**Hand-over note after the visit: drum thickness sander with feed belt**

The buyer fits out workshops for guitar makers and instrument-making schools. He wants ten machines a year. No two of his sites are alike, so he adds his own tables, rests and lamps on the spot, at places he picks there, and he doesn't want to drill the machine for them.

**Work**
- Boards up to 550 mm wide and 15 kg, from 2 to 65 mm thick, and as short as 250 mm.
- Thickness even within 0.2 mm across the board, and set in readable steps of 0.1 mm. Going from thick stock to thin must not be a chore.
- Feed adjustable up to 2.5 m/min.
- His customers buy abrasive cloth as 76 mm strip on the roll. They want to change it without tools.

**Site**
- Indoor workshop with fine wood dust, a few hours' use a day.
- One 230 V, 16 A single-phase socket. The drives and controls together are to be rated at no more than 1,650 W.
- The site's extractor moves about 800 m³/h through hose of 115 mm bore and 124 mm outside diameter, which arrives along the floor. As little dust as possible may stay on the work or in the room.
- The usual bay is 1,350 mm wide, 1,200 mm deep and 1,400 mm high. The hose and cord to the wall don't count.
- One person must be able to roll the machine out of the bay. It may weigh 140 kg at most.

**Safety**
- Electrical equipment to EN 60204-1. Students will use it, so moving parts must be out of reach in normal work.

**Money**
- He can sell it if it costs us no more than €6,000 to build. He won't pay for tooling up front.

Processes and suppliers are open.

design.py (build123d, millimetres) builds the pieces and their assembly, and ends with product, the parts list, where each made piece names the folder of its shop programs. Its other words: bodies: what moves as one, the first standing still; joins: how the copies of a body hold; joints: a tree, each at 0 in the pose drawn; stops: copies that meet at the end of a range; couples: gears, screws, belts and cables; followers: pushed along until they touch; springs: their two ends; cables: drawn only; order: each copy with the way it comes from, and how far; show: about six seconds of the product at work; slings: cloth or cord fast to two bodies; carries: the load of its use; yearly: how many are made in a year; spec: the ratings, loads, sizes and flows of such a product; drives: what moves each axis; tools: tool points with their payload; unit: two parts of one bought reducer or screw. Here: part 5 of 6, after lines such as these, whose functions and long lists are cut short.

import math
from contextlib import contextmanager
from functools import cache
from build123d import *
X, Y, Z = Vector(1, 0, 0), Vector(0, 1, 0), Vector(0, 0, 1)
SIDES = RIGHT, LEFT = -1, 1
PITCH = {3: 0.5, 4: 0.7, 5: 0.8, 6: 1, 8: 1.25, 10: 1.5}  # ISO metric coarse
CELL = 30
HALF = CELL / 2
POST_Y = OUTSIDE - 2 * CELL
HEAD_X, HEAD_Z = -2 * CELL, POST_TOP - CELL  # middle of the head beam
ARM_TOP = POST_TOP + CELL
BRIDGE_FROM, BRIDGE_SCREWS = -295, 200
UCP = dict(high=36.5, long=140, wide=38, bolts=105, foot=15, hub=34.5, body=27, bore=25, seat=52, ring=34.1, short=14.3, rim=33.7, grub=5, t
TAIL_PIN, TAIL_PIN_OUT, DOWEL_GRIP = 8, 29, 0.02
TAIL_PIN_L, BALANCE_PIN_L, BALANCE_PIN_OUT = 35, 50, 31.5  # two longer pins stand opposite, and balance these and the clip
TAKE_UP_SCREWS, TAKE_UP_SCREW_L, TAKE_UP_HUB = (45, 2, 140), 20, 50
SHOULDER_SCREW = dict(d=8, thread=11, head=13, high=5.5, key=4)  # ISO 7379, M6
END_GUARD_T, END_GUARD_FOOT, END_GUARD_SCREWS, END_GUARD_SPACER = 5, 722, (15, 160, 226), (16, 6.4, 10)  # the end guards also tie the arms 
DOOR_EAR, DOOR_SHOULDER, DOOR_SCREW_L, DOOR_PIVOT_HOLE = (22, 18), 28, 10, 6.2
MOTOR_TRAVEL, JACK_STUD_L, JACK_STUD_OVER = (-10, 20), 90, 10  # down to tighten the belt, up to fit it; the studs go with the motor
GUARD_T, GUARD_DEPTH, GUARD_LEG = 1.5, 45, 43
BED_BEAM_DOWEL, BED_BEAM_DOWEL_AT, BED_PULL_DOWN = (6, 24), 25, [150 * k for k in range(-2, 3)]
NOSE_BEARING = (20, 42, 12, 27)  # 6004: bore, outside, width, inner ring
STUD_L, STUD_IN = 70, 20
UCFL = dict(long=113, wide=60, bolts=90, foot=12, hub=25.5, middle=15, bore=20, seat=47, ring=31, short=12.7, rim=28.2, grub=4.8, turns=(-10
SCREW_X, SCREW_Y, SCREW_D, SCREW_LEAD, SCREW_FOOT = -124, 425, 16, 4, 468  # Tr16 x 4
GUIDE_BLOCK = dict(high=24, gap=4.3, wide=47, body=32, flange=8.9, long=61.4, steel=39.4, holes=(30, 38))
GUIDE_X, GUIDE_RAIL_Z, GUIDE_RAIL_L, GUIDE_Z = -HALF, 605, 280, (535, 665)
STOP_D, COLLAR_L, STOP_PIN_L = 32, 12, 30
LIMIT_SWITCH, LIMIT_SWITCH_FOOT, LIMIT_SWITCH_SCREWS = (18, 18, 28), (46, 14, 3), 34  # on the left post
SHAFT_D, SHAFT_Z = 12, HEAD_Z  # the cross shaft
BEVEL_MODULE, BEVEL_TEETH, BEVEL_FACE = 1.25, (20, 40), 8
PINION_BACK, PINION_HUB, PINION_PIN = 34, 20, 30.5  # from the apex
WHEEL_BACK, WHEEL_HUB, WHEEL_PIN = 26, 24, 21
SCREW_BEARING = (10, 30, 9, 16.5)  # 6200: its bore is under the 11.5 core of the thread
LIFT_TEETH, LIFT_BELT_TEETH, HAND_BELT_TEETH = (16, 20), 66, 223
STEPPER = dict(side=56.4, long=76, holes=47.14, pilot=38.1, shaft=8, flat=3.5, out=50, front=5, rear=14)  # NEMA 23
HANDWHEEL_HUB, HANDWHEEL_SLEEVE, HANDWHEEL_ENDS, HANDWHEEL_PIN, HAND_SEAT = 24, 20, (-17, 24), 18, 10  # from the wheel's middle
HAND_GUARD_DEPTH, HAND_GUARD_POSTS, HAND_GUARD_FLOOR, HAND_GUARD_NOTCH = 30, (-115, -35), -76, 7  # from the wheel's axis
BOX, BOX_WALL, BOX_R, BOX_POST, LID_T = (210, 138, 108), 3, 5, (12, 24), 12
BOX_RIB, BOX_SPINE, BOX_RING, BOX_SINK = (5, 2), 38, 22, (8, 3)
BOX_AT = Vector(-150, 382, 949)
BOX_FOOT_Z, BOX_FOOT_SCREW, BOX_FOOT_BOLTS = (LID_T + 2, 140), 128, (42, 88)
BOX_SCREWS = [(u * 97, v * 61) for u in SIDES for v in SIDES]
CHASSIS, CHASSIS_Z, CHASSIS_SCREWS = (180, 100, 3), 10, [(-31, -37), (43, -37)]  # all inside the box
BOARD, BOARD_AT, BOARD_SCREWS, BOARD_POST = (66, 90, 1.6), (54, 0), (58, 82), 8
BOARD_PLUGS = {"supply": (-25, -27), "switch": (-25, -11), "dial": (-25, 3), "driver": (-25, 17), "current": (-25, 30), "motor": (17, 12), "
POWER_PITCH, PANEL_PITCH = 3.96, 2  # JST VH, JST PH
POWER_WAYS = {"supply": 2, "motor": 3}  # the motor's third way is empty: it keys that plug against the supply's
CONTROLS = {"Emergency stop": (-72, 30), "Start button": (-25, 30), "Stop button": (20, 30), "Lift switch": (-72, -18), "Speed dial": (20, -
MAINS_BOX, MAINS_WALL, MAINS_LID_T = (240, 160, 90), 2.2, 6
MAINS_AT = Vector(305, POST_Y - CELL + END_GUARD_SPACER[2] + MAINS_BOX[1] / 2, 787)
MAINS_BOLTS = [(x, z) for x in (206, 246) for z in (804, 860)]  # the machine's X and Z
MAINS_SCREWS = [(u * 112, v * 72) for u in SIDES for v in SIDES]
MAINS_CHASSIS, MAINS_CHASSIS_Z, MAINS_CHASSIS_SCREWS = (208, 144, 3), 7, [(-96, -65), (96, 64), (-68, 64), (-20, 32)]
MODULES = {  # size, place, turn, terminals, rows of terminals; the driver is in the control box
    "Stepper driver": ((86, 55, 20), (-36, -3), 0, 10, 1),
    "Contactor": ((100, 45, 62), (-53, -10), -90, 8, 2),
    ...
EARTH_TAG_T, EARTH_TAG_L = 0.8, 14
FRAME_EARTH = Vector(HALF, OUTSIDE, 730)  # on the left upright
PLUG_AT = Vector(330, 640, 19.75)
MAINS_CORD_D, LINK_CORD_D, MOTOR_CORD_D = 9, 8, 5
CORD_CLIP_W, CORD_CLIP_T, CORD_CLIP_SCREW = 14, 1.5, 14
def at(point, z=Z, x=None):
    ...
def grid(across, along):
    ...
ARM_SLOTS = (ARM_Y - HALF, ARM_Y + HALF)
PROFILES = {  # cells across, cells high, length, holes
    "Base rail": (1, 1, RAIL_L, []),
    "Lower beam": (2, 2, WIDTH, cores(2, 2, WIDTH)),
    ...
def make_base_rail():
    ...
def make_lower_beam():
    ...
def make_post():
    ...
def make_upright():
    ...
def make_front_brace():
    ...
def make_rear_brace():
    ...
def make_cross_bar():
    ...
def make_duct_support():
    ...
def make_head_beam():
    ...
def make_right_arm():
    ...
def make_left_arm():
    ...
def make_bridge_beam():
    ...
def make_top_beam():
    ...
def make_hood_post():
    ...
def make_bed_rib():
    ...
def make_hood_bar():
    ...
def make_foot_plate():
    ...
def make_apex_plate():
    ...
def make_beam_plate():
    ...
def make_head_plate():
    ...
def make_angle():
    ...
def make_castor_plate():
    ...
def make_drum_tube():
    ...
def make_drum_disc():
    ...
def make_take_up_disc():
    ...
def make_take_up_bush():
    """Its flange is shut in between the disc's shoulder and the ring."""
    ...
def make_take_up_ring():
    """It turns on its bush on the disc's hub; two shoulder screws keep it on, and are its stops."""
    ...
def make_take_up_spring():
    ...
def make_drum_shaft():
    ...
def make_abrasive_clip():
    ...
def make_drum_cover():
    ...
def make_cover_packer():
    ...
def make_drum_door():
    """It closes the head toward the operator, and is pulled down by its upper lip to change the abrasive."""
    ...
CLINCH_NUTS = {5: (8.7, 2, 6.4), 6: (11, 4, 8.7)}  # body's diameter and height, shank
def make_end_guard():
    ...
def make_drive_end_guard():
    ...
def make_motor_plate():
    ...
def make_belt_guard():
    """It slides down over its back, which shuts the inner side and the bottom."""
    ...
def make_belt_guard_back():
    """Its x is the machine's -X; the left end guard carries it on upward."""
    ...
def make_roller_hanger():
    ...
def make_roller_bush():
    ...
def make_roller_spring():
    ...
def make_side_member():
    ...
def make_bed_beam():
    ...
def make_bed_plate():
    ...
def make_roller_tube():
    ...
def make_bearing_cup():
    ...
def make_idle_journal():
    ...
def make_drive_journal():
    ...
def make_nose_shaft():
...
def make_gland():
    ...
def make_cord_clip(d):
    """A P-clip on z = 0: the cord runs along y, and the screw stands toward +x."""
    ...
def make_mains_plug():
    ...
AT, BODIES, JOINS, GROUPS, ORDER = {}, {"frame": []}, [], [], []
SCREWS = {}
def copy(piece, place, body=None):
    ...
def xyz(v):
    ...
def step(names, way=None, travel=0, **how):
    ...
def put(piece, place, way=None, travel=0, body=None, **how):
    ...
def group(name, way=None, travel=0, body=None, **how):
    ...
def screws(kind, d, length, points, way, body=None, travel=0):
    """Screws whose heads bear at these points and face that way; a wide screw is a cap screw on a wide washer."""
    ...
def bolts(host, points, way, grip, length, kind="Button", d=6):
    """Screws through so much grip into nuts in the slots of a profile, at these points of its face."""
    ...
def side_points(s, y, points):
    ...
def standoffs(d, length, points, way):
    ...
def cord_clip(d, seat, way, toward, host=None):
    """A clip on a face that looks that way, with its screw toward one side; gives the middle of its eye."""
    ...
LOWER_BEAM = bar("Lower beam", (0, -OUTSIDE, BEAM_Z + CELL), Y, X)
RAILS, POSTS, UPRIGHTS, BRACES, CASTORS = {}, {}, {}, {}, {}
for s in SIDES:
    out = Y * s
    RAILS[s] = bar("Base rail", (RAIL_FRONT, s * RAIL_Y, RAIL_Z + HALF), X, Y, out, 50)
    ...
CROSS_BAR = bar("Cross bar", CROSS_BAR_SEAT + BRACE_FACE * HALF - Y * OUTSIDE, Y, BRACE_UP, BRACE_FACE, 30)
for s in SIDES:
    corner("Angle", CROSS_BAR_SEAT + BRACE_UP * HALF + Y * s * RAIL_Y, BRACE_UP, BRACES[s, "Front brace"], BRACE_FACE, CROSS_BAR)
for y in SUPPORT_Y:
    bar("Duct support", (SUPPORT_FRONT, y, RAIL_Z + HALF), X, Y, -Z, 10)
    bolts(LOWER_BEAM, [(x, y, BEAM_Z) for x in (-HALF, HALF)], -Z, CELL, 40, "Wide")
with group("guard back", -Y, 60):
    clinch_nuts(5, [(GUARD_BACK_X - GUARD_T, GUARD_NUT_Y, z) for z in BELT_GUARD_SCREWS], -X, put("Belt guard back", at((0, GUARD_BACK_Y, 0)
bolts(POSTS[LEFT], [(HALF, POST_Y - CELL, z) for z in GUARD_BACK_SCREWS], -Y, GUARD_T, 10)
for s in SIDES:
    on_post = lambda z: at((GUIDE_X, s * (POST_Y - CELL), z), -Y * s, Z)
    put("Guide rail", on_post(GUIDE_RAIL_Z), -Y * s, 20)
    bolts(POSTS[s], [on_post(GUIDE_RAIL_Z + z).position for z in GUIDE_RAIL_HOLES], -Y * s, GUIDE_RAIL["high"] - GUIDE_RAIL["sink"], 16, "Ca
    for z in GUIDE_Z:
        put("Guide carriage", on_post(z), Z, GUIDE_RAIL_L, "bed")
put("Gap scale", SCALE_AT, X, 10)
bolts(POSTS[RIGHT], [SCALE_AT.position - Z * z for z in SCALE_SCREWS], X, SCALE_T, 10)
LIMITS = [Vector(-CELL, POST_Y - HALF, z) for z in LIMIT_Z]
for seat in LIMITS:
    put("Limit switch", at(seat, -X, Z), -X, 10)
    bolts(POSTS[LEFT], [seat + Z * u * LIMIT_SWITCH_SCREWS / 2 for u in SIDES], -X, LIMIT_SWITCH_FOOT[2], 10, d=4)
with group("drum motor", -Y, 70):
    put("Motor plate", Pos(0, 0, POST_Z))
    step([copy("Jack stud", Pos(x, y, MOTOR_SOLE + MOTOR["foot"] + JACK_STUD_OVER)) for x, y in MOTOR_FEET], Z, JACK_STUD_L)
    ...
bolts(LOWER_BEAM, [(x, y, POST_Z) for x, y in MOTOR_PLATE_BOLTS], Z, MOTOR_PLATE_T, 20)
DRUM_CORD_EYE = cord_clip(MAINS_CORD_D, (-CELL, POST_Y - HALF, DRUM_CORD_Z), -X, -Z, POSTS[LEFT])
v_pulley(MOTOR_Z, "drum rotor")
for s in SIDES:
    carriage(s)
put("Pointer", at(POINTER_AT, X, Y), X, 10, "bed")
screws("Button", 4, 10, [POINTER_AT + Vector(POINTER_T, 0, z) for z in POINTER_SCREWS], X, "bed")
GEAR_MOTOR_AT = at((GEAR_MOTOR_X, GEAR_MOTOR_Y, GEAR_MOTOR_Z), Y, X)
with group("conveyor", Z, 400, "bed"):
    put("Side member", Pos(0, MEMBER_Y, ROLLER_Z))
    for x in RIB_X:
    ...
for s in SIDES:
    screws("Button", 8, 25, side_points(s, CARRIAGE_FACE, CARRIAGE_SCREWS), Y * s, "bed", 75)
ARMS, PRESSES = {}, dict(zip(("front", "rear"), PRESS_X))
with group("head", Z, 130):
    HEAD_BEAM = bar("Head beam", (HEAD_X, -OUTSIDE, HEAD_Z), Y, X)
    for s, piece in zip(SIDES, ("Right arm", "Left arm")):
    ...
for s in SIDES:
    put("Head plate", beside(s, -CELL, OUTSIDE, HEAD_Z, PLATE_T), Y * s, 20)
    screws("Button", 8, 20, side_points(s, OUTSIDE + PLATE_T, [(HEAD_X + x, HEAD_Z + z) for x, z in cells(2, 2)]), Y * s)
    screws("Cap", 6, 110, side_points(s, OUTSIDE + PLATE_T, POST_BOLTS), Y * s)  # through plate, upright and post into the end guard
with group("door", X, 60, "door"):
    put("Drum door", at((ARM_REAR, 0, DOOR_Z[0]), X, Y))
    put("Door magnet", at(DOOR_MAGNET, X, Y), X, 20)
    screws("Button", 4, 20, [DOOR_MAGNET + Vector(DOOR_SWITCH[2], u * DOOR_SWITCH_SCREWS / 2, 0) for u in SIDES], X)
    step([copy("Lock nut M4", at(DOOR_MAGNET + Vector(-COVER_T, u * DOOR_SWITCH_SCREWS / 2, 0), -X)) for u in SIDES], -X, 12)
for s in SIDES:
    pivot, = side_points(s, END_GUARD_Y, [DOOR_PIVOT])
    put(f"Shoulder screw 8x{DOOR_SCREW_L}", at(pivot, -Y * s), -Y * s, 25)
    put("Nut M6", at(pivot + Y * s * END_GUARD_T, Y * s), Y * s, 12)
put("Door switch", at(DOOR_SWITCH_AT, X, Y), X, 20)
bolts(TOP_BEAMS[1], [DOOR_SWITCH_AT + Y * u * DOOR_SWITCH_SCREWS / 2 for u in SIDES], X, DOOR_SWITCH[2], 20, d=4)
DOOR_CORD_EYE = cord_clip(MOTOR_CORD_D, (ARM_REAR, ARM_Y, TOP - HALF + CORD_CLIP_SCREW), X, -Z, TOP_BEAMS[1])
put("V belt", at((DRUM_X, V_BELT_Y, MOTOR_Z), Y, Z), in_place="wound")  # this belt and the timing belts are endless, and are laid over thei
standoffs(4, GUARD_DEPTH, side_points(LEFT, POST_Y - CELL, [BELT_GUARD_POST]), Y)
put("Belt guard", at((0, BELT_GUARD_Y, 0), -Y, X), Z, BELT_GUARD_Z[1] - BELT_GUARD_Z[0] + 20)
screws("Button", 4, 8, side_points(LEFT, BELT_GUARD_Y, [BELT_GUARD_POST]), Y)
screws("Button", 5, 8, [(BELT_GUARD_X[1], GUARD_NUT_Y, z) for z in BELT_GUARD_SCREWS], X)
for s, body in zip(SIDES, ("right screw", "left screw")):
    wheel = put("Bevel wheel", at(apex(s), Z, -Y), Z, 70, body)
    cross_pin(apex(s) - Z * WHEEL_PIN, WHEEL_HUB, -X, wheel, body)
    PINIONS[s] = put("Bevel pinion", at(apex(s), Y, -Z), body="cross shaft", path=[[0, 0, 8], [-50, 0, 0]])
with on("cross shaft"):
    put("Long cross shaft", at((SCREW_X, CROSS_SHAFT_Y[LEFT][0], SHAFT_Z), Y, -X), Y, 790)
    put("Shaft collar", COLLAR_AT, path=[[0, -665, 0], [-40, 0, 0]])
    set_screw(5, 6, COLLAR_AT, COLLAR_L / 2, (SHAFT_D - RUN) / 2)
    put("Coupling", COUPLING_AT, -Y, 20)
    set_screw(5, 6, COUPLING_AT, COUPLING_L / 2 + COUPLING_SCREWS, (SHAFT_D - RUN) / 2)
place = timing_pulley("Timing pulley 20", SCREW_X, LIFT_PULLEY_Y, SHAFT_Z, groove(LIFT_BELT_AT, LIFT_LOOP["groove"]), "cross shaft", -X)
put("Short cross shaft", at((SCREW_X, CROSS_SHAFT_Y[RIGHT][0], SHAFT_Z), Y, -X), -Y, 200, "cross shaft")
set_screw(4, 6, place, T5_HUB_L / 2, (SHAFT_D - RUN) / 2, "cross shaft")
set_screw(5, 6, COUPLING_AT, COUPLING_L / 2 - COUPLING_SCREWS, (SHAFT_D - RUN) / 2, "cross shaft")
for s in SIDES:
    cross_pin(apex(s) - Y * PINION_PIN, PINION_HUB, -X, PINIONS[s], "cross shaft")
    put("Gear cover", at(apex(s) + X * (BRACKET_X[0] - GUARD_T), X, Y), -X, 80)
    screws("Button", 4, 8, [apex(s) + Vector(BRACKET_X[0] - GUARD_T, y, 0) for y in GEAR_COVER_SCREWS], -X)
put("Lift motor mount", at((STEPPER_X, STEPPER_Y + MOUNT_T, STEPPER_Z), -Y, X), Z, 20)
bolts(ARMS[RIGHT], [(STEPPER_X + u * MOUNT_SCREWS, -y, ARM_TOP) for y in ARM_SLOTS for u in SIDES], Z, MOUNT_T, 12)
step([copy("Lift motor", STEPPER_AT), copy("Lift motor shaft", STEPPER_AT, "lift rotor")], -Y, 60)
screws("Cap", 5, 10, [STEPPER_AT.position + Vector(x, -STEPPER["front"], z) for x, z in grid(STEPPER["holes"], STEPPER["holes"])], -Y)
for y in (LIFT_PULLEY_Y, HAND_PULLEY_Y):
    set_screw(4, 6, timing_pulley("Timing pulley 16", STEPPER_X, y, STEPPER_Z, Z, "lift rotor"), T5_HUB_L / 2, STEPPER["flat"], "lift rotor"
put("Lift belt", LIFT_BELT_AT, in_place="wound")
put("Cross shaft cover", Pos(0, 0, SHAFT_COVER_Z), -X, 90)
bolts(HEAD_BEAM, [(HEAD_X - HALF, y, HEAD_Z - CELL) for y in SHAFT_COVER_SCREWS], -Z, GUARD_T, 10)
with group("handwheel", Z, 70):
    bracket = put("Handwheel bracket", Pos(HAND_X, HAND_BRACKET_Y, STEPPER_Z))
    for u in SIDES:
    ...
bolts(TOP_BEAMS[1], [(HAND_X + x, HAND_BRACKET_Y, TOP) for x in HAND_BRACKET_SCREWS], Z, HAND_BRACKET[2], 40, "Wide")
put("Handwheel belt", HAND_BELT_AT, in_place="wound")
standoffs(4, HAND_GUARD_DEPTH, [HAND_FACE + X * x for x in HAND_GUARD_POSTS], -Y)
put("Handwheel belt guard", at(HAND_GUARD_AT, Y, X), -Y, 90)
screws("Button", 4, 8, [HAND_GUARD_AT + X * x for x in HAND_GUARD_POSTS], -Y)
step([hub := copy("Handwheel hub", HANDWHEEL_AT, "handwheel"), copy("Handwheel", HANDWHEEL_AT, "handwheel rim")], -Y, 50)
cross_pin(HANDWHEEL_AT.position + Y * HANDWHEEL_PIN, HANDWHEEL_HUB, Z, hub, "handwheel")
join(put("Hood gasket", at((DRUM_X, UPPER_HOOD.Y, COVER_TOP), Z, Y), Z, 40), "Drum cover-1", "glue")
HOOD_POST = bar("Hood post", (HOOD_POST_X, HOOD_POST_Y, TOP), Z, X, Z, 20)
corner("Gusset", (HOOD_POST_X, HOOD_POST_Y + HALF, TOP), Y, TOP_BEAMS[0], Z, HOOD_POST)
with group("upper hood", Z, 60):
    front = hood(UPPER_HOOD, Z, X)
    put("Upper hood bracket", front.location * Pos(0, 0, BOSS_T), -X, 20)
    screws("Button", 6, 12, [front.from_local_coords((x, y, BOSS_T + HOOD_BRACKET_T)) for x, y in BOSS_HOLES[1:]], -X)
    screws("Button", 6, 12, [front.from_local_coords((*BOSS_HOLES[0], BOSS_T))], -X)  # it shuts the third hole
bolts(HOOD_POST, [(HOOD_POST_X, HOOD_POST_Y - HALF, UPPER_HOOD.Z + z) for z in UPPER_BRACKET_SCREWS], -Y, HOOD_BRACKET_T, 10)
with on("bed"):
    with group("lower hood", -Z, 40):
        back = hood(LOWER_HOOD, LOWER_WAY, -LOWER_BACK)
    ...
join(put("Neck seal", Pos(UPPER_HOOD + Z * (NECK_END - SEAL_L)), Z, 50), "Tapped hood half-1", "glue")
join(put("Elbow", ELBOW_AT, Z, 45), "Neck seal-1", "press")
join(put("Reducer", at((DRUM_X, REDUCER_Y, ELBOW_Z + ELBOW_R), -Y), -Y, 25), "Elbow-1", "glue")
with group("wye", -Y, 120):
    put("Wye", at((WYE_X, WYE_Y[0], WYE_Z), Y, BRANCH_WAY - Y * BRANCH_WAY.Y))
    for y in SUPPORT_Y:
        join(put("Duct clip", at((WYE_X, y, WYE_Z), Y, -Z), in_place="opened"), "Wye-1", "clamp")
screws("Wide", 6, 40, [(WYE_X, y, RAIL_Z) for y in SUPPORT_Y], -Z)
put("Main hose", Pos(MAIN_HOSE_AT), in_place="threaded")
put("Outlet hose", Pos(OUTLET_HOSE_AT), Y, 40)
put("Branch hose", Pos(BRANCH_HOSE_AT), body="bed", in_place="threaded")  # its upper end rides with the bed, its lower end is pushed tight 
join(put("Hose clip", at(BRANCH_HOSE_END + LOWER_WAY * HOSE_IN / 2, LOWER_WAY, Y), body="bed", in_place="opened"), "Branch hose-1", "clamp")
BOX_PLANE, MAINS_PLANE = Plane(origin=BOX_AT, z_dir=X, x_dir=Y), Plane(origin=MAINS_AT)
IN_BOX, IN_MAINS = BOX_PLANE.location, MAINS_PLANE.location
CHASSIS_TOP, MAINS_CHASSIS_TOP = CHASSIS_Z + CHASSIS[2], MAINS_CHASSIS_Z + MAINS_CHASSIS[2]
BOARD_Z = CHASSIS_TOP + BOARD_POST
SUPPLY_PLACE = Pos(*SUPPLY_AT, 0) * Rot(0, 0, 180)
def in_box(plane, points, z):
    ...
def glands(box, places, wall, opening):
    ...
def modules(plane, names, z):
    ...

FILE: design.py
with group("control box", Z, 30):
    put("Control box", IN_BOX)
    put("Box foot", Pos(0, 0, ARM_TOP), -Z, 10)
    screws("Sunk", 5, 16, [(x, y, ARM_TOP) for x, y in BOX_FOOT_POINTS], -Z)
    for x, y in BOX_FOOT_POINTS:
        put("Nut M5", Pos(x, y, ARM_TOP + BOX_FOOT_T + BOX_WALL), path=[[0, 0, 15], [-BOX[2], 0, 0]])
    glands(IN_BOX, GLAND_PLACES, BOX_WALL, -X)
    for name, (x, y) in CONTROLS.items():
        put(name, IN_BOX * Pos(x, y, BOX[2]), X, 20)
        put(BLOCKS[name][0], IN_BOX * Pos(x, y, BOX[2]), -X, 20)
bolts(ARMS[LEFT], [(BOX_AT.X + BOX_FOOT_SCREW, y, ARM_TOP) for y in ARM_SLOTS], Z, BOX_FOOT_T, 12)
with group("box lid", -X, 60):
    put("Box lid", IN_BOX)
    with group("chassis", X, 20):
        put("Chassis", IN_BOX * Pos(0, 0, CHASSIS_Z))
        modules(BOX_PLANE, [DRIVER_NAME], CHASSIS_TOP)
        standoffs(3, BOARD_POST, in_box(BOX_PLANE, BOARD_HOLES, CHASSIS_TOP), X)
        put("Control board", IN_BOX * Pos(*BOARD_AT, BOARD_Z), X, 10)
        screws("Pan", 3, 6, in_box(BOX_PLANE, BOARD_HOLES, BOARD_Z + BOARD[2]), X)
    screws("Button", 4, 12, in_box(BOX_PLANE, CHASSIS_SCREWS, BOX_RIB[1]), -X)
screws("Button", 4, 16, in_box(BOX_PLANE, BOX_SCREWS, BOX_SINK[1]), -X)

step([copy("Spacer sleeve", at(p, Y)) for p in side_points(LEFT, POST_Y - CELL, MAINS_BOLTS)], Y, 10)
with group("mains box", Y, 30):
    put("Mains box", IN_MAINS)
    glands(IN_MAINS, MAINS_GLAND_PLACES, MAINS_WALL, Z)
screws("Button", 6, 20, side_points(LEFT, MAINS_AT.Y - MAINS_BOX[1] / 2 + MAINS_WALL, MAINS_BOLTS), Y)
with group("mains chassis", Z, 100):
    put("Mains chassis", IN_MAINS * Pos(0, 0, MAINS_CHASSIS_Z))
    put("Power supply", IN_MAINS * Pos(0, 0, MAINS_CHASSIS_TOP) * SUPPLY_PLACE, Z, 10)
    screws("Pan", 3, 5, in_box(MAINS_PLANE, SUPPLY_HOLES, MAINS_CHASSIS_Z), -Z)
    modules(MAINS_PLANE, MAINS_MODULES, MAINS_CHASSIS_TOP)
screws("Button", 4, 8, in_box(MAINS_PLANE, MAINS_CHASSIS_SCREWS, MAINS_CHASSIS_TOP), Z)
put("Main switch body", IN_MAINS * MAIN_SWITCH_PLACE, path=[[-15, 0, 0], [0, 0, 60]])
put("Main switch", IN_MAINS * MAIN_SWITCH_PLACE, X, 20)
put("Mains box lid", IN_MAINS * at((0, 0, MAINS_BOX[2]), -Z, X), Z, 20)
screws("Button", 4, 16, in_box(MAINS_PLANE, MAINS_SCREWS, MAINS_BOX[2]), Z)
for piece, y in (("Earth washer", 0), ("Earth tag", EARTH_WASHER[2]), ("Lock washer", EARTH_WASHER[2] + EARTH_TAG_T)):  # the anodising is scraped off under them
    put(piece, at(FRAME_EARTH + Y * y, Y, X), Y, 10)
bolts(UPRIGHTS[LEFT], [FRAME_EARTH], Y, EARTH_WASHER[2] + EARTH_TAG_T + LOCK_WASHER_T, 10, d=4)
LIFT_CORD_EYE = cord_clip(MOTOR_CORD_D, (HEAD_X + HALF - CORD_CLIP_SCREW, BRIDGE_FROM + HALF, ARM_TOP), Z, X, bridge)
put("Mains plug", at(PLUG_AT, -X), Z, 10)


if __name__ == "__main__":
    assembly = Compound(children=[
        *[place * make_lower_beam() for place in AT["Lower beam"]],  # Lower beam
        *[place * make_base_rail() for place in AT["Base rail"]],  # Base rail
        *[place * make_beam_plate() for place in AT["Beam plate"]],  # Beam plate
        *[place * make_castor_plate() for place in AT["Castor plate"]],  # Castor plate
        *[place * make_castor_head() for place in AT["Castor head"]],  # Castor head
        *[place * make_castor_fork() for place in AT["Castor fork"]],  # Castor fork
        *[place * make_castor_wheel() for place in AT["Castor wheel"]],  # Castor wheel
        *[place * make_post() for place in AT["Post"]],  # Post
        *[place * make_gusset() for place in AT["Gusset"]],  # Gusset
        *[place * make_upright() for place in AT["Upright"]],  # Upright
        *[place * make_front_brace() for place in AT["Front brace"]],  # Front brace
        *[place * make_foot_plate() for place in AT["Foot plate"]],  # Foot plate
        *[place * make_rear_brace() for place in AT["Rear brace"]],  # Rear brace
        *[place * make_apex_plate() for place in AT["Apex plate"]],  # Apex plate
        *[place * make_cross_bar() for place in AT["Cross bar"]],  # Cross bar
        *[place * make_angle() for place in AT["Angle"]],  # Angle
        *[place * make_duct_support() for place in AT["Duct support"]],  # Duct support
        *[place * make_ring(*WIDE_WASHER) for place in AT["Wide washer"]],  # Wide washer
        *[place * make_guide_rail() for place in AT["Guide rail"]],  # Guide rail
        *[place * make_guide_carriage() for place in AT["Guide carriage"]],  # Guide carriage
        *[place * make_gap_scale() for place in AT["Gap scale"]],  # Gap scale
        *[place * make_limit_switch() for place in AT["Limit switch"]],  # Limit switch
        *[place * make_belt_guard_back() for place in AT["Belt guard back"]],  # Belt guard back
        *[place * make_motor_plate() for place in AT["Motor plate"]],  # Motor plate
        *[place * make_rod(8, -JACK_STUD_L, 0) for place in AT["Jack stud"]],  # Jack stud
        *[place * make_drum_motor() for place in AT["Drum motor"]],  # Drum motor
        *[place * make_drum_motor_cowl() for place in AT["Drum motor cowl"]],  # Drum motor cowl
        *[place * make_drum_motor_rotor() for place in AT["Drum motor rotor"]],  # Drum motor rotor
        *[place * make_gland() for place in AT["Gland"]],  # Gland
        *[place * make_cord_clip(MAINS_CORD_D) for place in AT["Cord clip 9"]],  # Cord clip 9
        *[place * make_v_pulley() for place in AT["V pulley"]],  # V pulley
        *[place * make_right_carriage_plate() for place in AT["Right carriage plate"]],  # Right carriage plate
        *[place * make_carriage_block() for place in AT["Carriage block"]],  # Carriage block
        *[place * make_lift_nut() for place in AT["Lift nut"]],  # Lift nut
        *[place * make_lift_screw() for place in AT["Lift screw"]],  # Lift screw
        *[place * make_carriage_pillar() for place in AT["Carriage pillar"]],  # Carriage pillar
        *[place * make_stop_collar() for place in AT["Stop collar"]],  # Stop collar
        *[place * make_left_carriage_plate() for place in AT["Left carriage plate"]],  # Left carriage plate
        *[place * make_pointer() for place in AT["Pointer"]],  # Pointer
        *[place * make_side_member() for place in AT["Side member"]],  # Side member
        *[place * make_bed_rib() for place in AT["Bed rib"]],  # Bed rib
        *[place * make_bed_beam() for place in AT["Bed beam"]],  # Bed beam
        *[place * make_rod(BED_BEAM_DOWEL[0], 0, BED_BEAM_DOWEL[1]) for place in AT["Beam dowel"]],  # Beam dowel
        *[place * make_hood_plate() for place in AT["Hood plate"]],  # Hood plate
        *[place * make_bed_plate() for place in AT["Bed plate"]],  # Bed plate
        *[place * make_roller_tube() for place in AT["Roller tube"]],  # Roller tube
        *[place * make_idle_journal() for place in AT["Idle journal"]],  # Idle journal
        *[place * make_drive_journal() for place in AT["Drive journal"]],  # Drive journal
        *[place * make_nose_shaft() for place in AT["Nose shaft"]],  # Nose shaft
        *[place * make_bearing_cup() for place in AT["Bearing cup"]],  # Bearing cup
        *[place * make_outer_ring(*NOSE_BEARING) for place in AT["Nose bearing outer ring"]],  # Nose bearing outer ring
        *[place * make_inner_ring(*NOSE_BEARING) for place in AT["Nose bearing inner ring"]],  # Nose bearing inner ring
        *[place * make_flange_unit() for place in AT["Flange unit"]],  # Flange unit
        *[place * make_flange_outer_ring() for place in AT["Flange unit outer ring"]],  # Flange unit outer ring
        *[place * make_flange_inner_ring() for place in AT["Flange unit inner ring"]],  # Flange unit inner ring
        *[place * make_rod(8, -STUD_L, 0) for place in AT["Take-up stud"]],  # Take-up stud
        *[place * make_feed_belt() for place in AT["Feed belt"]],  # Feed belt
        *[place * make_hood_bar() for place in AT["Hood bar"]],  # Hood bar
        *[place * make_feed_motor_spacer() for place in AT["Feed motor spacer"]],  # Feed motor spacer
        *[place * make_feed_motor_plate() for place in AT["Feed motor plate"]],  # Feed motor plate
        *[place * make_feed_gearbox() for place in AT["Feed gearbox"]],  # Feed gearbox
        *[place * make_feed_motor() for place in AT["Feed motor"]],  # Feed motor
        *[place * make_feed_motor_shaft() for place in AT["Feed motor shaft"]],  # Feed motor shaft
        *[place * make_motor_sprocket() for place in AT["Motor sprocket"]],  # Motor sprocket
        *[place * make_roller_sprocket() for place in AT["Roller sprocket"]],  # Roller sprocket
        *[place * make_chain() for place in AT["Chain"]],  # Chain
        *[place * make_cord_clip(MOTOR_CORD_D) for place in AT["Cord clip 5"]],  # Cord clip 5
        *[place * make_chain_guard() for place in AT["Chain guard"]],  # Chain guard
        *[place * make_head_beam() for place in AT["Head beam"]],  # Head beam
        *[place * make_right_arm() for place in AT["Right arm"]],  # Right arm
        *[place * make_left_arm() for place in AT["Left arm"]],  # Left arm
        *[place * make_bridge_beam() for place in AT["Bridge beam"]],  # Bridge beam
        *[place * make_top_beam() for place in AT["Top beam"]],  # Top beam
        *[place * make_drum_shaft() for place in AT["Drum shaft"]],  # Drum shaft
        *[place * make_drum_tube() for place in AT["Drum tube"]],  # Drum tube
        *[place * make_drum_disc() for place in AT["Drum disc"]],  # Drum disc
        *[place * make_rod(TAIL_PIN, 0, TAIL_PIN_L) for place in AT["Tail pin"]],  # Tail pin
        *[place * make_rod(TAIL_PIN, 0, BALANCE_PIN_L) for place in AT["Balance pin"]],  # Balance pin
        *[place * make_abrasive_clip() for place in AT["Abrasive clip"]],  # Abrasive clip
        *[place * make_take_up_disc() for place in AT["Take-up disc"]],  # Take-up disc
        *[place * make_take_up_spring() for place in AT["Take-up spring"]],  # Take-up spring
        *[place * make_take_up_bush() for place in AT["Take-up bush"]],  # Take-up bush
        *[place * make_take_up_ring() for place in AT["Take-up ring"]],  # Take-up ring
        *[place * make_abrasive() for place in AT["Abrasive"]],  # Abrasive
        *[place * make_pillow_block() for place in AT["Pillow block"]],  # Pillow block
        *[place * make_pillow_outer_ring() for place in AT["Pillow block outer ring"]],  # Pillow block outer ring
        *[place * make_pillow_inner_ring() for place in AT["Pillow block inner ring"]],  # Pillow block inner ring
        *[place * make_pressure_roller() for place in AT["Pressure roller"]],  # Pressure roller
        *[place * make_roller_bush() for place in AT["Roller bush"]],  # Roller bush
        *[place * make_roller_hanger() for place in AT["Roller hanger"]],  # Roller hanger
        *[place * make_roller_spring() for place in AT["Roller spring"]],  # Roller spring
        *[place * make_ring(*END_GUARD_SPACER) for place in AT["Spacer sleeve"]],  # Spacer sleeve
        *[place * make_end_guard() for place in AT["End guard"]],  # End guard
        *[place * make_drive_end_guard() for place in AT["Drive end guard"]],  # Drive end guard
        *[place * make_cover_packer() for place in AT["Cover packer"]],  # Cover packer
        *[place * make_drum_cover() for place in AT["Drum cover"]],  # Drum cover
        *[place * make_gear_bracket() for place in AT["Gear bracket"]],  # Gear bracket
        *[place * make_outer_ring(*SCREW_BEARING) for place in AT["Screw bearing outer ring"]],  # Screw bearing outer ring
        *[place * make_inner_ring(*SCREW_BEARING) for place in AT["Screw bearing inner ring"]],  # Screw bearing inner ring
        *[place * make_flanged_bush() for place in AT["Flanged bush"]],  # Flanged bush
        *[place * make_head_plate() for place in AT["Head plate"]],  # Head plate
        *[place * make_drum_door() for place in AT["Drum door"]],  # Drum door

        *[place * make_door_sensor() for place in AT["Door magnet"]],  # Door magnet
        *[place * make_door_sensor() for place in AT["Door switch"]],  # Door switch
        *[place * make_v_belt() for place in AT["V belt"]],  # V belt
        *[place * make_belt_guard() for place in AT["Belt guard"]],  # Belt guard
        *[place * make_bevel_wheel() for place in AT["Bevel wheel"]],  # Bevel wheel
        *[place * make_bevel_pinion() for place in AT["Bevel pinion"]],  # Bevel pinion
        *[place * make_long_cross_shaft() for place in AT["Long cross shaft"]],  # Long cross shaft
        *[place * make_shaft_collar() for place in AT["Shaft collar"]],  # Shaft collar
        *[place * make_coupling() for place in AT["Coupling"]],  # Coupling
        *[place * make_timing_pulley(LIFT_TEETH[1], SHAFT_D) for place in AT["Timing pulley 20"]],  # Timing pulley 20
        *[place * make_short_cross_shaft() for place in AT["Short cross shaft"]],  # Short cross shaft
        *[place * make_gear_cover() for place in AT["Gear cover"]],  # Gear cover
        *[place * make_lift_motor_mount() for place in AT["Lift motor mount"]],  # Lift motor mount
        *[place * make_lift_motor() for place in AT["Lift motor"]],  # Lift motor
        *[place * make_lift_motor_shaft() for place in AT["Lift motor shaft"]],  # Lift motor shaft
        *[place * make_timing_pulley(LIFT_TEETH[0], STEPPER["shaft"]) for place in AT["Timing pulley 16"]],  # Timing pulley 16
        *[place * make_lift_belt() for place in AT["Lift belt"]],  # Lift belt
        *[place * make_cross_shaft_cover() for place in AT["Cross shaft cover"]],  # Cross shaft cover
        *[place * make_handwheel_bracket() for place in AT["Handwheel bracket"]],  # Handwheel bracket
        *[place * make_handwheel_shaft() for place in AT["Handwheel shaft"]],  # Handwheel shaft
        *[place * make_lift_dial() for place in AT["Lift dial"]],  # Lift dial
        *[place * make_timing_pulley(LIFT_TEETH[0], HAND_SEAT) for place in AT["Handwheel pulley"]],  # Handwheel pulley
        *[place * make_handwheel_belt() for place in AT["Handwheel belt"]],  # Handwheel belt
        *[place * make_handwheel_belt_guard() for place in AT["Handwheel belt guard"]],  # Handwheel belt guard
        *[place * make_handwheel_hub() for place in AT["Handwheel hub"]],  # Handwheel hub
        *[place * make_handwheel() for place in AT["Handwheel"]],  # Handwheel
        *[place * make_hood_gasket() for place in AT["Hood gasket"]],  # Hood gasket
        *[place * make_hood_post() for place in AT["Hood post"]],  # Hood post
        *[place * make_tapped_hood_half() for place in AT["Tapped hood half"]],  # Tapped hood half
        *[place * make_plain_hood_half() for place in AT["Plain hood half"]],  # Plain hood half
        *[place * make_upper_hood_bracket() for place in AT["Upper hood bracket"]],  # Upper hood bracket
        *[place * make_lower_hood_bracket() for place in AT["Lower hood bracket"]],  # Lower hood bracket
        *[place * make_bar_clamp() for place in AT["Bar clamp"]],  # Bar clamp
        *[place * make_clamp_pad() for place in AT["Clamp pad"]],  # Clamp pad
        *[place * make_neck_seal() for place in AT["Neck seal"]],  # Neck seal
        *[place * make_elbow() for place in AT["Elbow"]],  # Elbow
        *[place * make_reducer() for place in AT["Reducer"]],  # Reducer
        *[place * make_wye() for place in AT["Wye"]],  # Wye
        *[place * make_duct_clip() for place in AT["Duct clip"]],  # Duct clip
        *[place * make_main_hose() for place in AT["Main hose"]],  # Main hose
        *[place * make_outlet_hose() for place in AT["Outlet hose"]],  # Outlet hose
        *[place * make_branch_hose() for place in AT["Branch hose"]],  # Branch hose
        *[place * make_hose_clip() for place in AT["Hose clip"]],  # Hose clip
        *[place * make_control_box() for place in AT["Control box"]],  # Control box
        *[place * make_box_foot() for place in AT["Box foot"]],  # Box foot
        *[place * make_nut(16) for place in AT["Gland nut"]],  # Gland nut
        *[place * make_emergency_stop() for place in AT["Emergency stop"]],  # Emergency stop
        *[place * make_contact_block(2) for place in AT["Break block"]],  # Break block
        *[place * make_push_button() for place in AT["Start button"]],  # Start button
        *[place * make_contact_block(2) for place in AT["Make block"]],  # Make block
        *[place * make_push_button() for place in AT["Stop button"]],  # Stop button
        *[place * make_lift_switch() for place in AT["Lift switch"]],  # Lift switch
        *[place * make_contact_block(4) for place in AT["Double make block"]],  # Double make block
        *[place * make_speed_dial() for place in AT["Speed dial"]],  # Speed dial
        *[place * make_contact_block(3) for place in AT["Potentiometer"]],  # Potentiometer
        *[place * make_box_lid() for place in AT["Box lid"]],  # Box lid
        *[place * make_chassis() for place in AT["Chassis"]],  # Chassis
        *[place * make_stepper_driver() for place in AT["Stepper driver"]],  # Stepper driver
        *[place * make_control_board() for place in AT["Control board"]],  # Control board
        *[place * make_mains_box() for place in AT["Mains box"]],  # Mains box
        *[place * make_mains_chassis() for place in AT["Mains chassis"]],  # Mains chassis
        *[place * make_power_supply() for place in AT["Power supply"]],  # Power supply
        *[place * make_contactor() for place in AT["Contactor"]],  # Contactor
        *[place * make_current_transformer() for place in AT["Current transformer"]],  # Current transformer
        *[place * make_motor_fuses() for place in AT["Motor fuses"]],  # Motor fuses
        *[place * make_supply_fuses() for place in AT["Supply fuses"]],  # Supply fuses
        *[place * make_earth_bar() for place in AT["Earth bar"]],  # Earth bar
        *[place * make_main_switch_body() for place in AT["Main switch body"]],  # Main switch body
        *[place * make_main_switch() for place in AT["Main switch"]],  # Main switch
        *[place * make_mains_box_lid() for place in AT["Mains box lid"]],  # Mains box lid
        *[place * make_ring(*EARTH_WASHER) for place in AT["Earth washer"]],  # Earth washer
        *[place * make_earth_tag() for place in AT["Earth tag"]],  # Earth tag
        *[place * make_lock_washer() for place in AT["Lock washer"]],  # Lock washer
        *[place * make_mains_plug() for place in AT["Mains plug"]],  # Mains plug
        *[place * make_screw("Button", 4, 10) for place in AT["Button screw M4x10"]],  # Button screw M4x10
        *[place * make_screw("Button", 4, 12) for place in AT["Button screw M4x12"]],  # Button screw M4x12
        *[place * make_screw("Button", 4, 16) for place in AT["Button screw M4x16"]],  # Button screw M4x16
        *[place * make_screw("Button", 4, 20) for place in AT["Button screw M4x20"]],  # Button screw M4x20
        *[place * make_screw("Button", 4, 6) for place in AT["Button screw M4x6"]],  # Button screw M4x6
        *[place * make_screw("Button", 4, 8) for place in AT["Button screw M4x8"]],  # Button screw M4x8
        *[place * make_screw("Button", 5, 12) for place in AT["Button screw M5x12"]],  # Button screw M5x12
        *[place * make_screw("Button", 5, 8) for place in AT["Button screw M5x8"]],  # Button screw M5x8
        *[place * make_screw("Button", 6, 10) for place in AT["Button screw M6x10"]],  # Button screw M6x10
        *[place * make_screw("Button", 6, 12) for place in AT["Button screw M6x12"]],  # Button screw M6x12
        *[place * make_screw("Button", 6, 16) for place in AT["Button screw M6x16"]],  # Button screw M6x16
        *[place * make_screw("Button", 6, 20) for place in AT["Button screw M6x20"]],  # Button screw M6x20
        *[place * make_screw("Button", 6, 40) for place in AT["Button screw M6x40"]],  # Button screw M6x40
        *[place * make_screw("Button", 8, 20) for place in AT["Button screw M8x20"]],  # Button screw M8x20
        *[place * make_screw("Button", 8, 25) for place in AT["Button screw M8x25"]],  # Button screw M8x25
        *[place * make_screw("Button", 8, 30) for place in AT["Button screw M8x30"]],  # Button screw M8x30
        *[place * make_screw("Button", 8, 35) for place in AT["Button screw M8x35"]],  # Button screw M8x35
        *[place * make_screw("Button", 8, 55) for place in AT["Button screw M8x55"]],  # Button screw M8x55
        *[place * make_screw("Cap", 10, 25) for place in AT["Cap screw M10x25"]],  # Cap screw M10x25
        *[place * make_screw("Cap", 4, 16) for place in AT["Cap screw M4x16"]],  # Cap screw M4x16
        *[place * make_screw("Cap", 5, 10) for place in AT["Cap screw M5x10"]],  # Cap screw M5x10
        *[place * make_screw("Cap", 5, 20) for place in AT["Cap screw M5x20"]],  # Cap screw M5x20
        *[place * make_screw("Cap", 6, 110) for place in AT["Cap screw M6x110"]],  # Cap screw M6x110
        *[place * make_screw("Cap", 6, 40) for place in AT["Cap screw M6x40"]],  # Cap screw M6x40
        *[place * make_screw("Cap", 6, 70) for place in AT["Cap screw M6x70"]],  # Cap screw M6x70
        *[place * make_screw("Cap", 6, 80) for place in AT["Cap screw M6x80"]],  # Cap screw M6x80
        *[place * make_clinch_nut(5) for place in AT["Clinch nut M5"]],  # Clinch nut M5
        *[place * make_clinch_nut(6) for place in AT["Clinch nut M6"]],  # Clinch nut M6
        *[place * make_key(6, 6, 20) for place in AT["Key 6x6x20"]],  # Key 6x6x20
        *[place * make_key(8, 7, 25) for place in AT["Key 8x7x25"]],  # Key 8x7x25
        *[place * make_key(8, 7, 40) for place in AT["Key 8x7x40"]],  # Key 8x7x40
        *[place * make_lock_nut(4) for place in AT["Lock nut M4"]],  # Lock nut M4
        *[place * make_nut(5) for place in AT["Nut M5"]],  # Nut M5
        *[place * make_nut(6) for place in AT["Nut M6"]],  # Nut M6
        *[place * make_nut(8) for place in AT["Nut M8"]],  # Nut M8
        *[place * make_screw("Pan", 3, 5) for place in AT["Pan screw M3x5"]],  # Pan screw M3x5
        *[place * make_screw("Pan", 3, 6) for place in AT["Pan screw M3x6"]],  # Pan screw M3x6
        *[place * make_set_screw(4, 6) for place in AT["Set screw M4x6"]],  # Set screw M4x6
        *[place * make_set_screw(5, 6) for place in AT["Set screw M5x6"]],  # Set screw M5x6
        *[place * make_set_screw(6, 10) for place in AT["Set screw M6x10"]],  # Set screw M6x10
        *[place * make_set_screw(6, 5) for place in AT["Set screw M6x5"]],  # Set screw M6x5
        *[place * make_set_screw(6, 8) for place in AT["Set screw M6x8"]],  # Set screw M6x8
        *[place * make_shoulder_screw(10) for place in AT["Shoulder screw 8x10"]],  # Shoulder screw 8x10
        *[place * make_shoulder_screw(20) for place in AT["Shoulder screw 8x20"]],  # Shoulder screw 8x20
        *[place * make_slot_nut(4) for place in AT["Slot nut M4"]],  # Slot nut M4
        *[place * make_slot_nut(6) for place in AT["Slot nut M6"]],  # Slot nut M6
        *[place * make_slot_nut(8) for place in AT["Slot nut M8"]],  # Slot nut M8
        *[place * make_spring_pin(20) for place in AT["Spring pin 3x20"]],  # Spring pin 3x20
        *[place * make_spring_pin(24) for place in AT["Spring pin 3x24"]],  # Spring pin 3x24
        *[place * make_spring_pin(30) for place in AT["Spring pin 3x30"]],  # Spring pin 3x30
        *[place * make_standoff(3, 8) for place in AT["Standoff M3x8"]],  # Standoff M3x8
        *[place * make_standoff(4, 30) for place in AT["Standoff M4x30"]],  # Standoff M4x30
        *[place * make_standoff(4, 45) for place in AT["Standoff M4x45"]],  # Standoff M4x45
        *[place * make_screw("Sunk", 5, 16) for place in AT["Sunk screw M5x16"]],  # Sunk screw M5x16
        *[place * make_screw("Washer", 6, 25) for place in AT["Washer screw M6x25"]],  # Washer screw M6x25
        *[place * make_screw("Washer", 8, 25) for place in AT["Washer screw M8x25"]],  # Washer screw M8x25
    ])


def made(material, finish, *names, **more):
    return {name: {"folder": name.lower().replace(" ", "_").replace("-", "_"), "material": material, "finish": finish, **more} for name in names}


def bought(what, material, finish, grams, *threads, **more):
    return {"bought": what, "material": material, "finish": finish, "grams": grams, **({"threads": list(threads)} if threads else {}), **more}


def thread(d, start, end, male=False, pitch=None):
    return {"male": male, "d": d, "pitch": pitch or PITCH[d], "from": xyz(start), "to": xyz(end)}


def radial(d, inner, outer, z, turn=0):
    return thread(d, *[Vector(dia / 2, 0, z).rotate(Axis.Z, turn) for dia in (outer, inner)])


def grub_threads(unit):
    return [radial(6, unit["bore"], unit["rim"], unit["ring"] - unit["grub"], turn) for turn in unit["turns"]]


def screw_entry(kind, d, length):
    if kind == "Washer":
        lift = CAPTIVE_WASHER[d][1]
        return bought(f"socket screw with captive washer M{d} x {length}", "steel 8.8", "black steel", round(0.0062 * d * d * (length + 3 * d), 1), thread(d, (0, 0, 0), (0, 0, lift - length), True))
    standard = {"Cap": "ISO4762 M", "Button": "ISO7380 M", "Sunk": "ISO10642 M", "Pan": "ISO7045 M"}[kind]
    return {"bought": f"{standard}{d}x{length}", "finish": "black steel" if kind in ("Cap", "Button") else "zinc steel"}


def hinge(name, on, point, axis=Y, **more):
    return {"name": name, "type": "hinge", "on": on, "moves": name, "at": xyz(point), "axis": xyz(axis), **more}


def cable(d, *points, finish="black rubber"):
    """Points are (x, y, z), (point, direction) or (body, point, direction)."""
    rows = [("frame", p) if isinstance(p[0], (int, float)) else ("frame", *p) if not isinstance(p[0], str) else p for p in points]
    return {"d": d, "finish": finish, "through": [[body, *map(xyz, rest)] for body, *rest in rows]}


def lead(plane, colour, start, end, high, *between, d=2.2):
    """A core in a box. Each end is a point and the way out of it; between them it runs at that height."""
    place, turn = plane.from_local_coords, lambda way: plane.from_local_coords(way) - plane.origin
    over = [Vector(p.X, p.Y, high) for p in (start[0] + start[1] * LEAD_BEND, end[0] + end[1] * LEAD_BEND)]
    path = [over[0], *[Vector(*p, high) for p in between], over[1]]
    ends = []
    for (point, way), (a, b), sign in zip((start, end), (path[:2], path[:-3:-1]), (1, -1)):
        straight = [(place(a - way * LEAD_BEND), turn(way) * sign)] if (a - point).dot(way) > 2 * LEAD_BEND else []
        ends.append([(place(point), turn(way) * sign), *straight, tuple(place(a + (b - a).normalized() * min(LEAD_BEND, (b - a).length / 3)))])
    return cable(d, *ends[0], *[tuple(place(p)) for p in path[1:-1]], *ends[1][::-1], finish=colour + " plastic")


def terminals(place, points, way=Z):
    return [((place * Pos(p)).position, (place * Pos(way)).position - place.position) for p in points]


def pins(plug, count, pitch=2.5):
    return terminals(Pos(*BOARD_AT, BOARD_Z + BOARD[2]) * Pos(*BOARD_PLUGS[plug], 0), [Vector(0, y) for y in spread(count * pitch, count)])


def through(eye, way):
    return [(eye + way * s * CORD_CLIP_W, way) for s in SIDES]


def gland_way(box, place, inward=False):
    """A cable's two points in a gland, from inside the box outward, or the other way."""
    points = terminals(box * place, [Z * -GLAND_IN, Z * GLAND_OUT], -Z if inward else Z)
    return points[::-1] if inward else points


CASTOR = "swivel castor 100 x 32 with side brake, short stem M10, 80 kg"
PILLOW = "pillow block UCP205, shaft 25, 36.5 high, bolts 105 apart"
FLANGE = "oval flanged bearing unit UCFL204, shaft 20, bolts 90 apart"
DRUM_MOTOR = "IEC foot motor 90L B3, single phase with capacitor, 230 V, 1.5 kW, 1420 rpm"
FEED_MOTOR = "planetary gear motor 56 mm, 24 V, 30 rpm, 10 N m"
LIFT_MOTOR = "NEMA stepper motor 23, 56 x 76, long D shaft 8, 1.9 N m, 2.8 A"
LEAD_SCREW = "lead screw Tr16 x 4 with machined end and bronze flange nut"
GUIDE = f"profile rail and carriage 15, flanged, {GUIDE_RAIL_L} long, 11.4 kN"
SAFETY_WHEEL = "safety handwheel 110, three spokes, idles until it is pushed in, bore 10"
CONTROL_BOX = "enclosure IP66 with gasket, flame-retardant polycarbonate, 210 x 138 x 108, drilled to order"
DIE_CAST_BOX = "die-cast enclosure IP66 with gasket, 240 x 160 x 90, drilled to order"
ISOLATOR = "main switch, two poles, 230 V 20 A, lockable, IP65, for a 22 mm hole"
SPEED_DIAL = "potentiometer unit 22 mm, 10k linear, IP65"
BAR_CLAMP = "one-hand bar clamp 300 mm"
HOSE = "clear polyurethane extraction hose 115 with wire helix"
MAIN_HOSE_FINISH, PVC = "#c2b39c plastic", ("PVC", "white plastic")
ALUMINIUM, BLACK = "aluminium 6061-T6", "black plastic"
BARREL_THREAD = thread(BARREL[0], (0, 0, -1), (0, 0, -BARREL[1]), True, 1.5)
RING_THREAD = thread(BARREL[0], (0, 0, -BOX_WALL), (0, 0, -BARREL[1]), pitch=1.5)
LIFT_TURNS = -360 / SCREW_LEAD  # degrees of the screws for a millimetre of lift
RIM_TURNS = LIFT_TURNS * BEVEL_TEETH[1] / BEVEL_TEETH[0] * LIFT_TEETH[1] / LIFT_TEETH[0]  # of the handwheel on its hub, while the motor lifts and the wheel stands still

# ---- Terminals and cores in the two boxes
LEAD_BEND, GLAND_IN, GLAND_OUT = 7, 10, 28
(TOP_CORD,), (BOTTOM_CORD,), (FEED_CORD,), (LIFT_CORD,), (LINK,) = [terminals(place, [Z * -GLAND_IN], -Z) for place in GLAND_PLACES]
(CORD,), (DRUM_CORD,), (MAINS_LINK,), (DOOR_CORD,), (EARTH_CORD,) = [terminals(place, [Z * -GLAND_IN], -Z) for place in MAINS_GLAND_PLACES]
DRIVER = terminals(Pos(0, 0, CHASSIS_TOP) * module_place(DRIVER_NAME), module_terminals(DRIVER_NAME))  # four for the motor; step, direction, enable, common; plus, minus
PANIC, START, STOP, SWITCH, DIAL = [terminals(Pos(x, y, BOX[2]), CONTACT_TERMINALS[BLOCKS[name][1]], -Z) for name, (x, y) in CONTROLS.items()]  # contacts from 0 to 1 and 2 to 3; the wiper is on 1
CONTACTOR, COIL, MOTOR_FUSES, SUPPLY_FUSES, EARTH = [terminals(Pos(0, 0, MAINS_CHASSIS_TOP) * module_place(name), module_terminals(name)) for name in MAINS_MODULES]
HOLD_IN, COIL_PLUS, L_IN, N_IN, HOLD_OUT, COIL_MINUS, L_OUT, N_OUT = CONTACTOR  # the overload's contact lies in series with its coil
RAIL = terminals(Pos(0, 0, MAINS_CHASSIS_TOP) * SUPPLY_PLACE, SUPPLY_TERMINALS)
MAIN = terminals(MAIN_SWITCH_PLACE, MAIN_TERMINALS, -Z)
WINDOW = Vector(*MODULES["Current transformer"][1], MAINS_CHASSIS_TOP + MODULES["Current transformer"][0][2] / 2)
POLES = list(enumerate(("brown", "blue")))
MAINS_WIRES = [
    *[lead(MAINS_PLANE, colour, CORD, MAIN[3 - k], 64, (-70, 58 - 5 * k), (40, 56 - 10 * k)) for k, colour in POLES],
    *[lead(MAINS_PLANE, colour, MAIN[1 - k], MOTOR_FUSES[k], 45) for k, colour in POLES],
    *[lead(MAINS_PLANE, colour, MOTOR_FUSES[2 + k], (L_IN, N_IN)[k], 80, (0, 48 - 8 * k)) for k, colour in POLES],
    *[lead(MAINS_PLANE, colour, MOTOR_FUSES[2 + k], SUPPLY_FUSES[k], 42) for k, colour in POLES],
    *[lead(MAINS_PLANE, colour, SUPPLY_FUSES[2 + k], RAIL[k], 45 + 4 * k) for k, colour in POLES],
    cable(2.2, *[(MAINS_AT + point, way) for point, way in (L_OUT, (L_OUT[0] + Vector(-16, 4, 11), -X), (Vector(-80, -40, 62), -Z), (WINDOW + Vector(13, 0, 10), -Z), (WINDOW + X * 4, -X), (DRUM_CORD[0], -X))], finish="brown plastic"),
    cable(2.2, *[(MAINS_AT + point, way) for point, way in (N_OUT, (N_OUT[0] + Vector(-20, 0, 14), -X), (Vector(-103, -40, 50), -Z), (DRUM_CORD[0] + Vector(7, 0, 8), -Z), (DRUM_CORD[0], -X))], finish="blue plastic"),
    lead(MAINS_PLANE, "green", CORD, EARTH[5], 46),
    lead(MAINS_PLANE, "green", EARTH_CORD, EARTH[2], 33),
    cable(2.2, *[(MAINS_AT + point, way) for point, way in (DRUM_CORD, (DRUM_CORD[0] + Vector(7, 10, 6), Y), (EARTH[0][0] + Vector(-4, -10, 14), Y), (EARTH[0][0], -Z))], finish="green plastic"),
    lead(MAINS_PLANE, "green", RAIL[2], EARTH[3], 78),
    lead(MAINS_PLANE, "green", RAIL[3], EARTH[1], 78),
    *[lead(MAINS_PLANE, colour, start, end, 77, d=1.8) for colour, start, end in (
        ("red", RAIL[5], MAINS_LINK), ("black", RAIL[4], MAINS_LINK), ("black", RAIL[4], COIL_MINUS), ("orange", HOLD_IN, MAINS_LINK), ("violet", HOLD_OUT, MAINS_LINK),
        ("violet", HOLD_OUT, DOOR_CORD), ("white", COIL_PLUS, DOOR_CORD))],
    *[lead(MAINS_PLANE, colour, end, MAINS_LINK, 50, d=1.8) for colour, end in zip(("white", "grey"), COIL)],
]
SUPPLY_PINS, FEED_PINS = [pins(plug, ways, POWER_PITCH) for plug, ways in POWER_WAYS.items()]
CONTROL_WIRES = [
    *[lead(BOX_PLANE, colour, start, end, 56, d=1.8) for colour, start, end in (
        ("red", LINK, PANIC[0]), ("red", PANIC[1], STOP[1]), ("orange", STOP[0], START[0]), ("orange", STOP[0], LINK), ("violet", START[1], LINK))],
    *[lead(BOX_PLANE, colour, start, end, 47, d=1.8) for colour, start, end in (
        ("red", PANIC[1], DRIVER[8]), ("red", DRIVER[8], SUPPLY_PINS[0]), ("black", LINK, DRIVER[9]), ("black", DRIVER[9], SUPPLY_PINS[1]))],
    *[lead(BOX_PLANE, colour, pin, end, 53, d=1.3) for colours, plug, ends in ((("red", "white", "black"), "dial", DIAL), (("white", "black", "black", "yellow"), "switch", SWITCH))
      for colour, pin, end in zip(colours, pins(plug, len(ends), PANEL_PITCH), ends)],
    *[lead(BOX_PLANE, colour, pin, end, 53, d=1.3) for colours, plug, ends in (
        (("white", "yellow", "orange", "black"), "driver", DRIVER[4:8]),
        (("white", "grey"), "current", [LINK] * 2), (("brown", "black", "blue"), "top", [TOP_CORD] * 3), (("brown", "black", "blue"), "bottom", [BOTTOM_CORD] * 3))
      for colour, pin, end in zip(colours, pins(plug, len(ends)), ends)],
    *[lead(BOX_PLANE, colour, pin, FEED_CORD, 60) for colour, pin in zip(("red", "black"), FEED_PINS)],
    *[lead(BOX_PLANE, colour, LIFT_CORD, end, 50, d=1.5) for colour, end in zip(("black", "green", "red", "blue"), DRIVER)],
]
LIMIT_LEADS = [(seat + Vector(-LIMIT_SWITCH[2] / 3, LIMIT_SWITCH[1] / 2, 0), -Y) for seat in LIMITS]
FEED_FORK = GEAR_MOTOR_AT.position + Y * (FEED_TERMINALS[0].Z - 35)  # where the feed motor's cord parts into its two cores

product = {
    "name": "Drum sander with feed belt, on a T-slot frame",
    "yearly": 10,
    "pieces": {
        **made("aluminium 6063-T6", "aluminium", *PROFILES, "Angle"),
        **made(ALUMINIUM, "aluminium", "Foot plate", "Apex plate", "Beam plate", "Head plate", "Castor plate", "Drum tube", "Drum disc", "Take-up disc", "Take-up ring", "Roller hanger", "Side member",
               "Bed plate", "Hood plate", "Feed motor plate", "Feed motor spacer", "Right carriage plate", "Left carriage plate", "Carriage block", "Carriage pillar", "Gear bracket", "Handwheel bracket",
               "Coupling", "Gap scale", "Pointer", "Chassis", "Mains chassis", "Box foot", "Bed beam", "Motor plate", "End guard", "Drive end guard", "Cover packer"),
        **made("aluminium 5052-H32", "aluminium", "Drum cover", "Drum door", "Belt guard", "Belt guard back", "Chain guard", "Handwheel belt guard", "Lift motor mount",
               "Gear cover", "Cross shaft cover"),
        **made("aluminium A356", "aluminium", "Plain hood half", "Tapped hood half"),
        **made("steel C45", "bright steel", "Drum shaft", "Nose shaft", "Idle journal", "Drive journal", "Short cross shaft", "Long cross shaft", "Handwheel shaft"),
        **made("structural steel S355", "steel", "Roller tube"),
        **made("mild steel S235", "steel", "Bearing cup", "Stop collar"),
        **made("mild steel S235", "#d9d6a4 zinc steel", "Upper hood bracket", "Lower hood bracket"),

        **made("spring steel", "steel", "Abrasive clip", flexible=True),
        **made("spring steel", "steel", "Roller spring", "Take-up spring"),
        **made("phosphor bronze", "bronze", "Roller bush"),
        **made("brass C360", "brass", "Shaft collar"),
        **made("foam", "black foam", "Hood gasket"),
        **made("FR4", "green", "Control board"),
        **made("acetal (POM)", "white plastic", "Take-up bush"),

        **{piece: screw_entry(*size) for piece, size in SCREWS.items()},
        **{piece: {"bought": "ISO4026 " + piece.split()[-1]} for piece in AT if piece.startswith("Set screw")},
        **{f"Nut M{d}": {"bought": f"ISO4032 M{d}"} for d in (5, 6, 8)},
        **{f"Clinch nut M{d}": {"bought": f"CLINCH M{d}"} for d in CLINCH_NUTS},
        **{f"Lock nut M{d}": {"bought": f"ISO10511 M{d}"} for d in LOCK_NUTS},
        **{f"Slot nut M{d}": bought(f"slide-in nut with leaf spring for T-slot 8, M{d}", "steel", "zinc steel", 7, thread(d, (0, 0, -0.5), (0, 0, -SLOT_NUT[2]))) for d in (4, 6, 8)},
        **{f"Key {size}": bought(f"parallel key DIN6885 A {size.replace('x', ' x ')}, steel C45", "steel C45", "bright steel", grams) for size, grams in (("8x7x40", 17), ("8x7x25", 10), ("6x6x20", 5))},
        **{f"Spring pin 3x{n}": bought(f"slotted spring pin ISO 8752 3 x {n}, heavy duty, 6.32 kN", "spring steel", "black steel", round(0.033 * n, 2), flexible=True) for n in (PINION_HUB, WHEEL_HUB, STOP_PIN_L)},
        **{f"Shoulder screw 8x{n}": bought(f"shoulder screw 8 x {n}, M6, ISO 7379, 12.9", "steel 12.9", "black steel", round(7.1 + 0.4 * n, 1), thread(6, (0, 0, -2.6), (0, 0, -SHOULDER_SCREW["thread"]), True))
           for n in (DOOR_SCREW_L, TAKE_UP_SCREW_L)},
        **{f"Standoff M{d}x{n}": bought(f"brass spacing pillar M{d}, {n} long, one end tapped and one with a stud", "brass", "brass", grams,
                                        thread(d, (0, 0, 0), (0, 0, -STANDOFFS[d][0]), True), thread(d, (0, 0, n), (0, 0, n - STANDOFFS[d][1])))
           for d, n, grams in ((3, BOARD_POST, 1.8), (4, HAND_GUARD_DEPTH, 10.8), (4, GUARD_DEPTH, 16))},
        "Jack stud": {"bought": f"ROD M8x{JACK_STUD_L}"},
        "Take-up stud": {"bought": f"ROD M8x{STUD_L}"},
        "Beam dowel": {"bought": "ISO2338 {}x{}".format(*BED_BEAM_DOWEL)},
        "Tail pin": {"bought": f"ISO2338 {TAIL_PIN}x{TAIL_PIN_L}"},
        "Balance pin": {"bought": f"ISO2338 {TAIL_PIN}x{BALANCE_PIN_L}"},
        "Wide washer": bought("extra large washer ISO 7094 M6, 22 x 2", "mild steel", "zinc steel", 5.4),
        "Earth washer": bought("large or penny washer ISO7093 M4, 12 x 1, zinc steel", "mild steel", "zinc steel", 0.8),
        "Spacer sleeve": bought("spacer sleeve 16 x 6.4 x 10", "aluminium", "aluminium", 4.5),
        "Lock washer": bought("toothed lock washer M4", "spring steel", "zinc steel", 0.1),
        "Gusset": bought("corner bracket 60 x 60 for profile series 30", "die-cast aluminium", "aluminium", 60),

        "Castor head": bought(CASTOR, "zinc steel", "zinc steel", 76, thread(10, (0, 0, 0), (0, 0, CASTOR_STEM), True)),
        "Castor fork": bought(CASTOR, "zinc steel", "zinc steel", 180),
        "Castor wheel": bought(CASTOR, "rubber", "black rubber", 230),
        "Pillow block": bought(PILLOW, "cast iron", "dark grey paint", 610),
        "Pillow block outer ring": bought(PILLOW, "bearing steel 100Cr6", "bright steel", 105),
        "Pillow block inner ring": bought(PILLOW, "bearing steel 100Cr6", "bright steel", 86, *grub_threads(UCP)),
        "Flange unit": bought(FLANGE, "cast iron", "grey paint", 300),
        "Flange unit outer ring": bought(FLANGE, "bearing steel 100Cr6", "bright steel", 88),
        "Flange unit inner ring": bought(FLANGE, "bearing steel 100Cr6", "bright steel", 72, *grub_threads(UCFL)),
        "Nose bearing outer ring": bought("sealed ball bearing 6004-2RS C3, 20 x 42 x 12", "bearing steel 100Cr6", "bright steel", 46),
        "Nose bearing inner ring": bought("sealed ball bearing 6004-2RS C3, 20 x 42 x 12", "bearing steel 100Cr6", "bright steel", 23),
        "Screw bearing outer ring": bought("sealed ball bearing 6200-2RS, 10 x 30 x 9", "bearing steel 100Cr6", "bright steel", 22),
        "Screw bearing inner ring": bought("sealed ball bearing 6200-2RS, 10 x 30 x 9", "bearing steel 100Cr6", "bright steel", 10),
        "Flanged bush": bought("flanged sintered bush 12 x 18 x 12, flange 24 x 3", "sintered bronze", "bronze", 15),
        "Guide rail": bought(GUIDE, "bearing steel 100Cr6", "ground steel", 406),
        "Guide carriage": bought(GUIDE, "bearing steel 100Cr6", "ground steel", 170, *[thread(5, (x, y, GUIDE_BLOCK["high"]), (x, y, GUIDE_BLOCK["high"] - GUIDE_BLOCK["flange"])) for x, y in grid(*GUIDE_BLOCK["holes"])]),

        "Drum motor": bought(DRUM_MOTOR, "aluminium, steel and copper", "#23262b paint", 10700, thread(16, MOTOR_ENTRY, MOTOR_ENTRY - X * 10, pitch=1.5)),
        "Drum motor cowl": bought(DRUM_MOTOR, "mild steel", "black paint", 450),
        "Drum motor rotor": bought(DRUM_MOTOR, "steel C45", "steel", 4350),
        "Feed gearbox": bought(FEED_MOTOR, "steel and zinc", "steel", 800, *[thread(5, (x, y, 0), (x, y, -10)) for x, y in GEAR_MOTOR_SCREWS]),
        "Feed motor": bought(FEED_MOTOR, "zinc steel", "black paint", 900),
        "Feed motor shaft": bought(FEED_MOTOR, "steel C45", "steel", 35),
        "Lift motor": bought(LIFT_MOTOR, "aluminium and laminated steel", "aluminium", 1040),
        "Lift motor shaft": bought(LIFT_MOTOR, "stainless steel 303", "ground steel", 22),

        "Feed belt": bought("conveyor belt 686 x 1730 with flush lace, green PVC on fabric", "rubber", "#2c7562 rubber", 3400),
        "V belt": bought("cogged V-belt AX47, 13 x 8, datum length 1230", "rubber", "black rubber", 129, flexible=True),
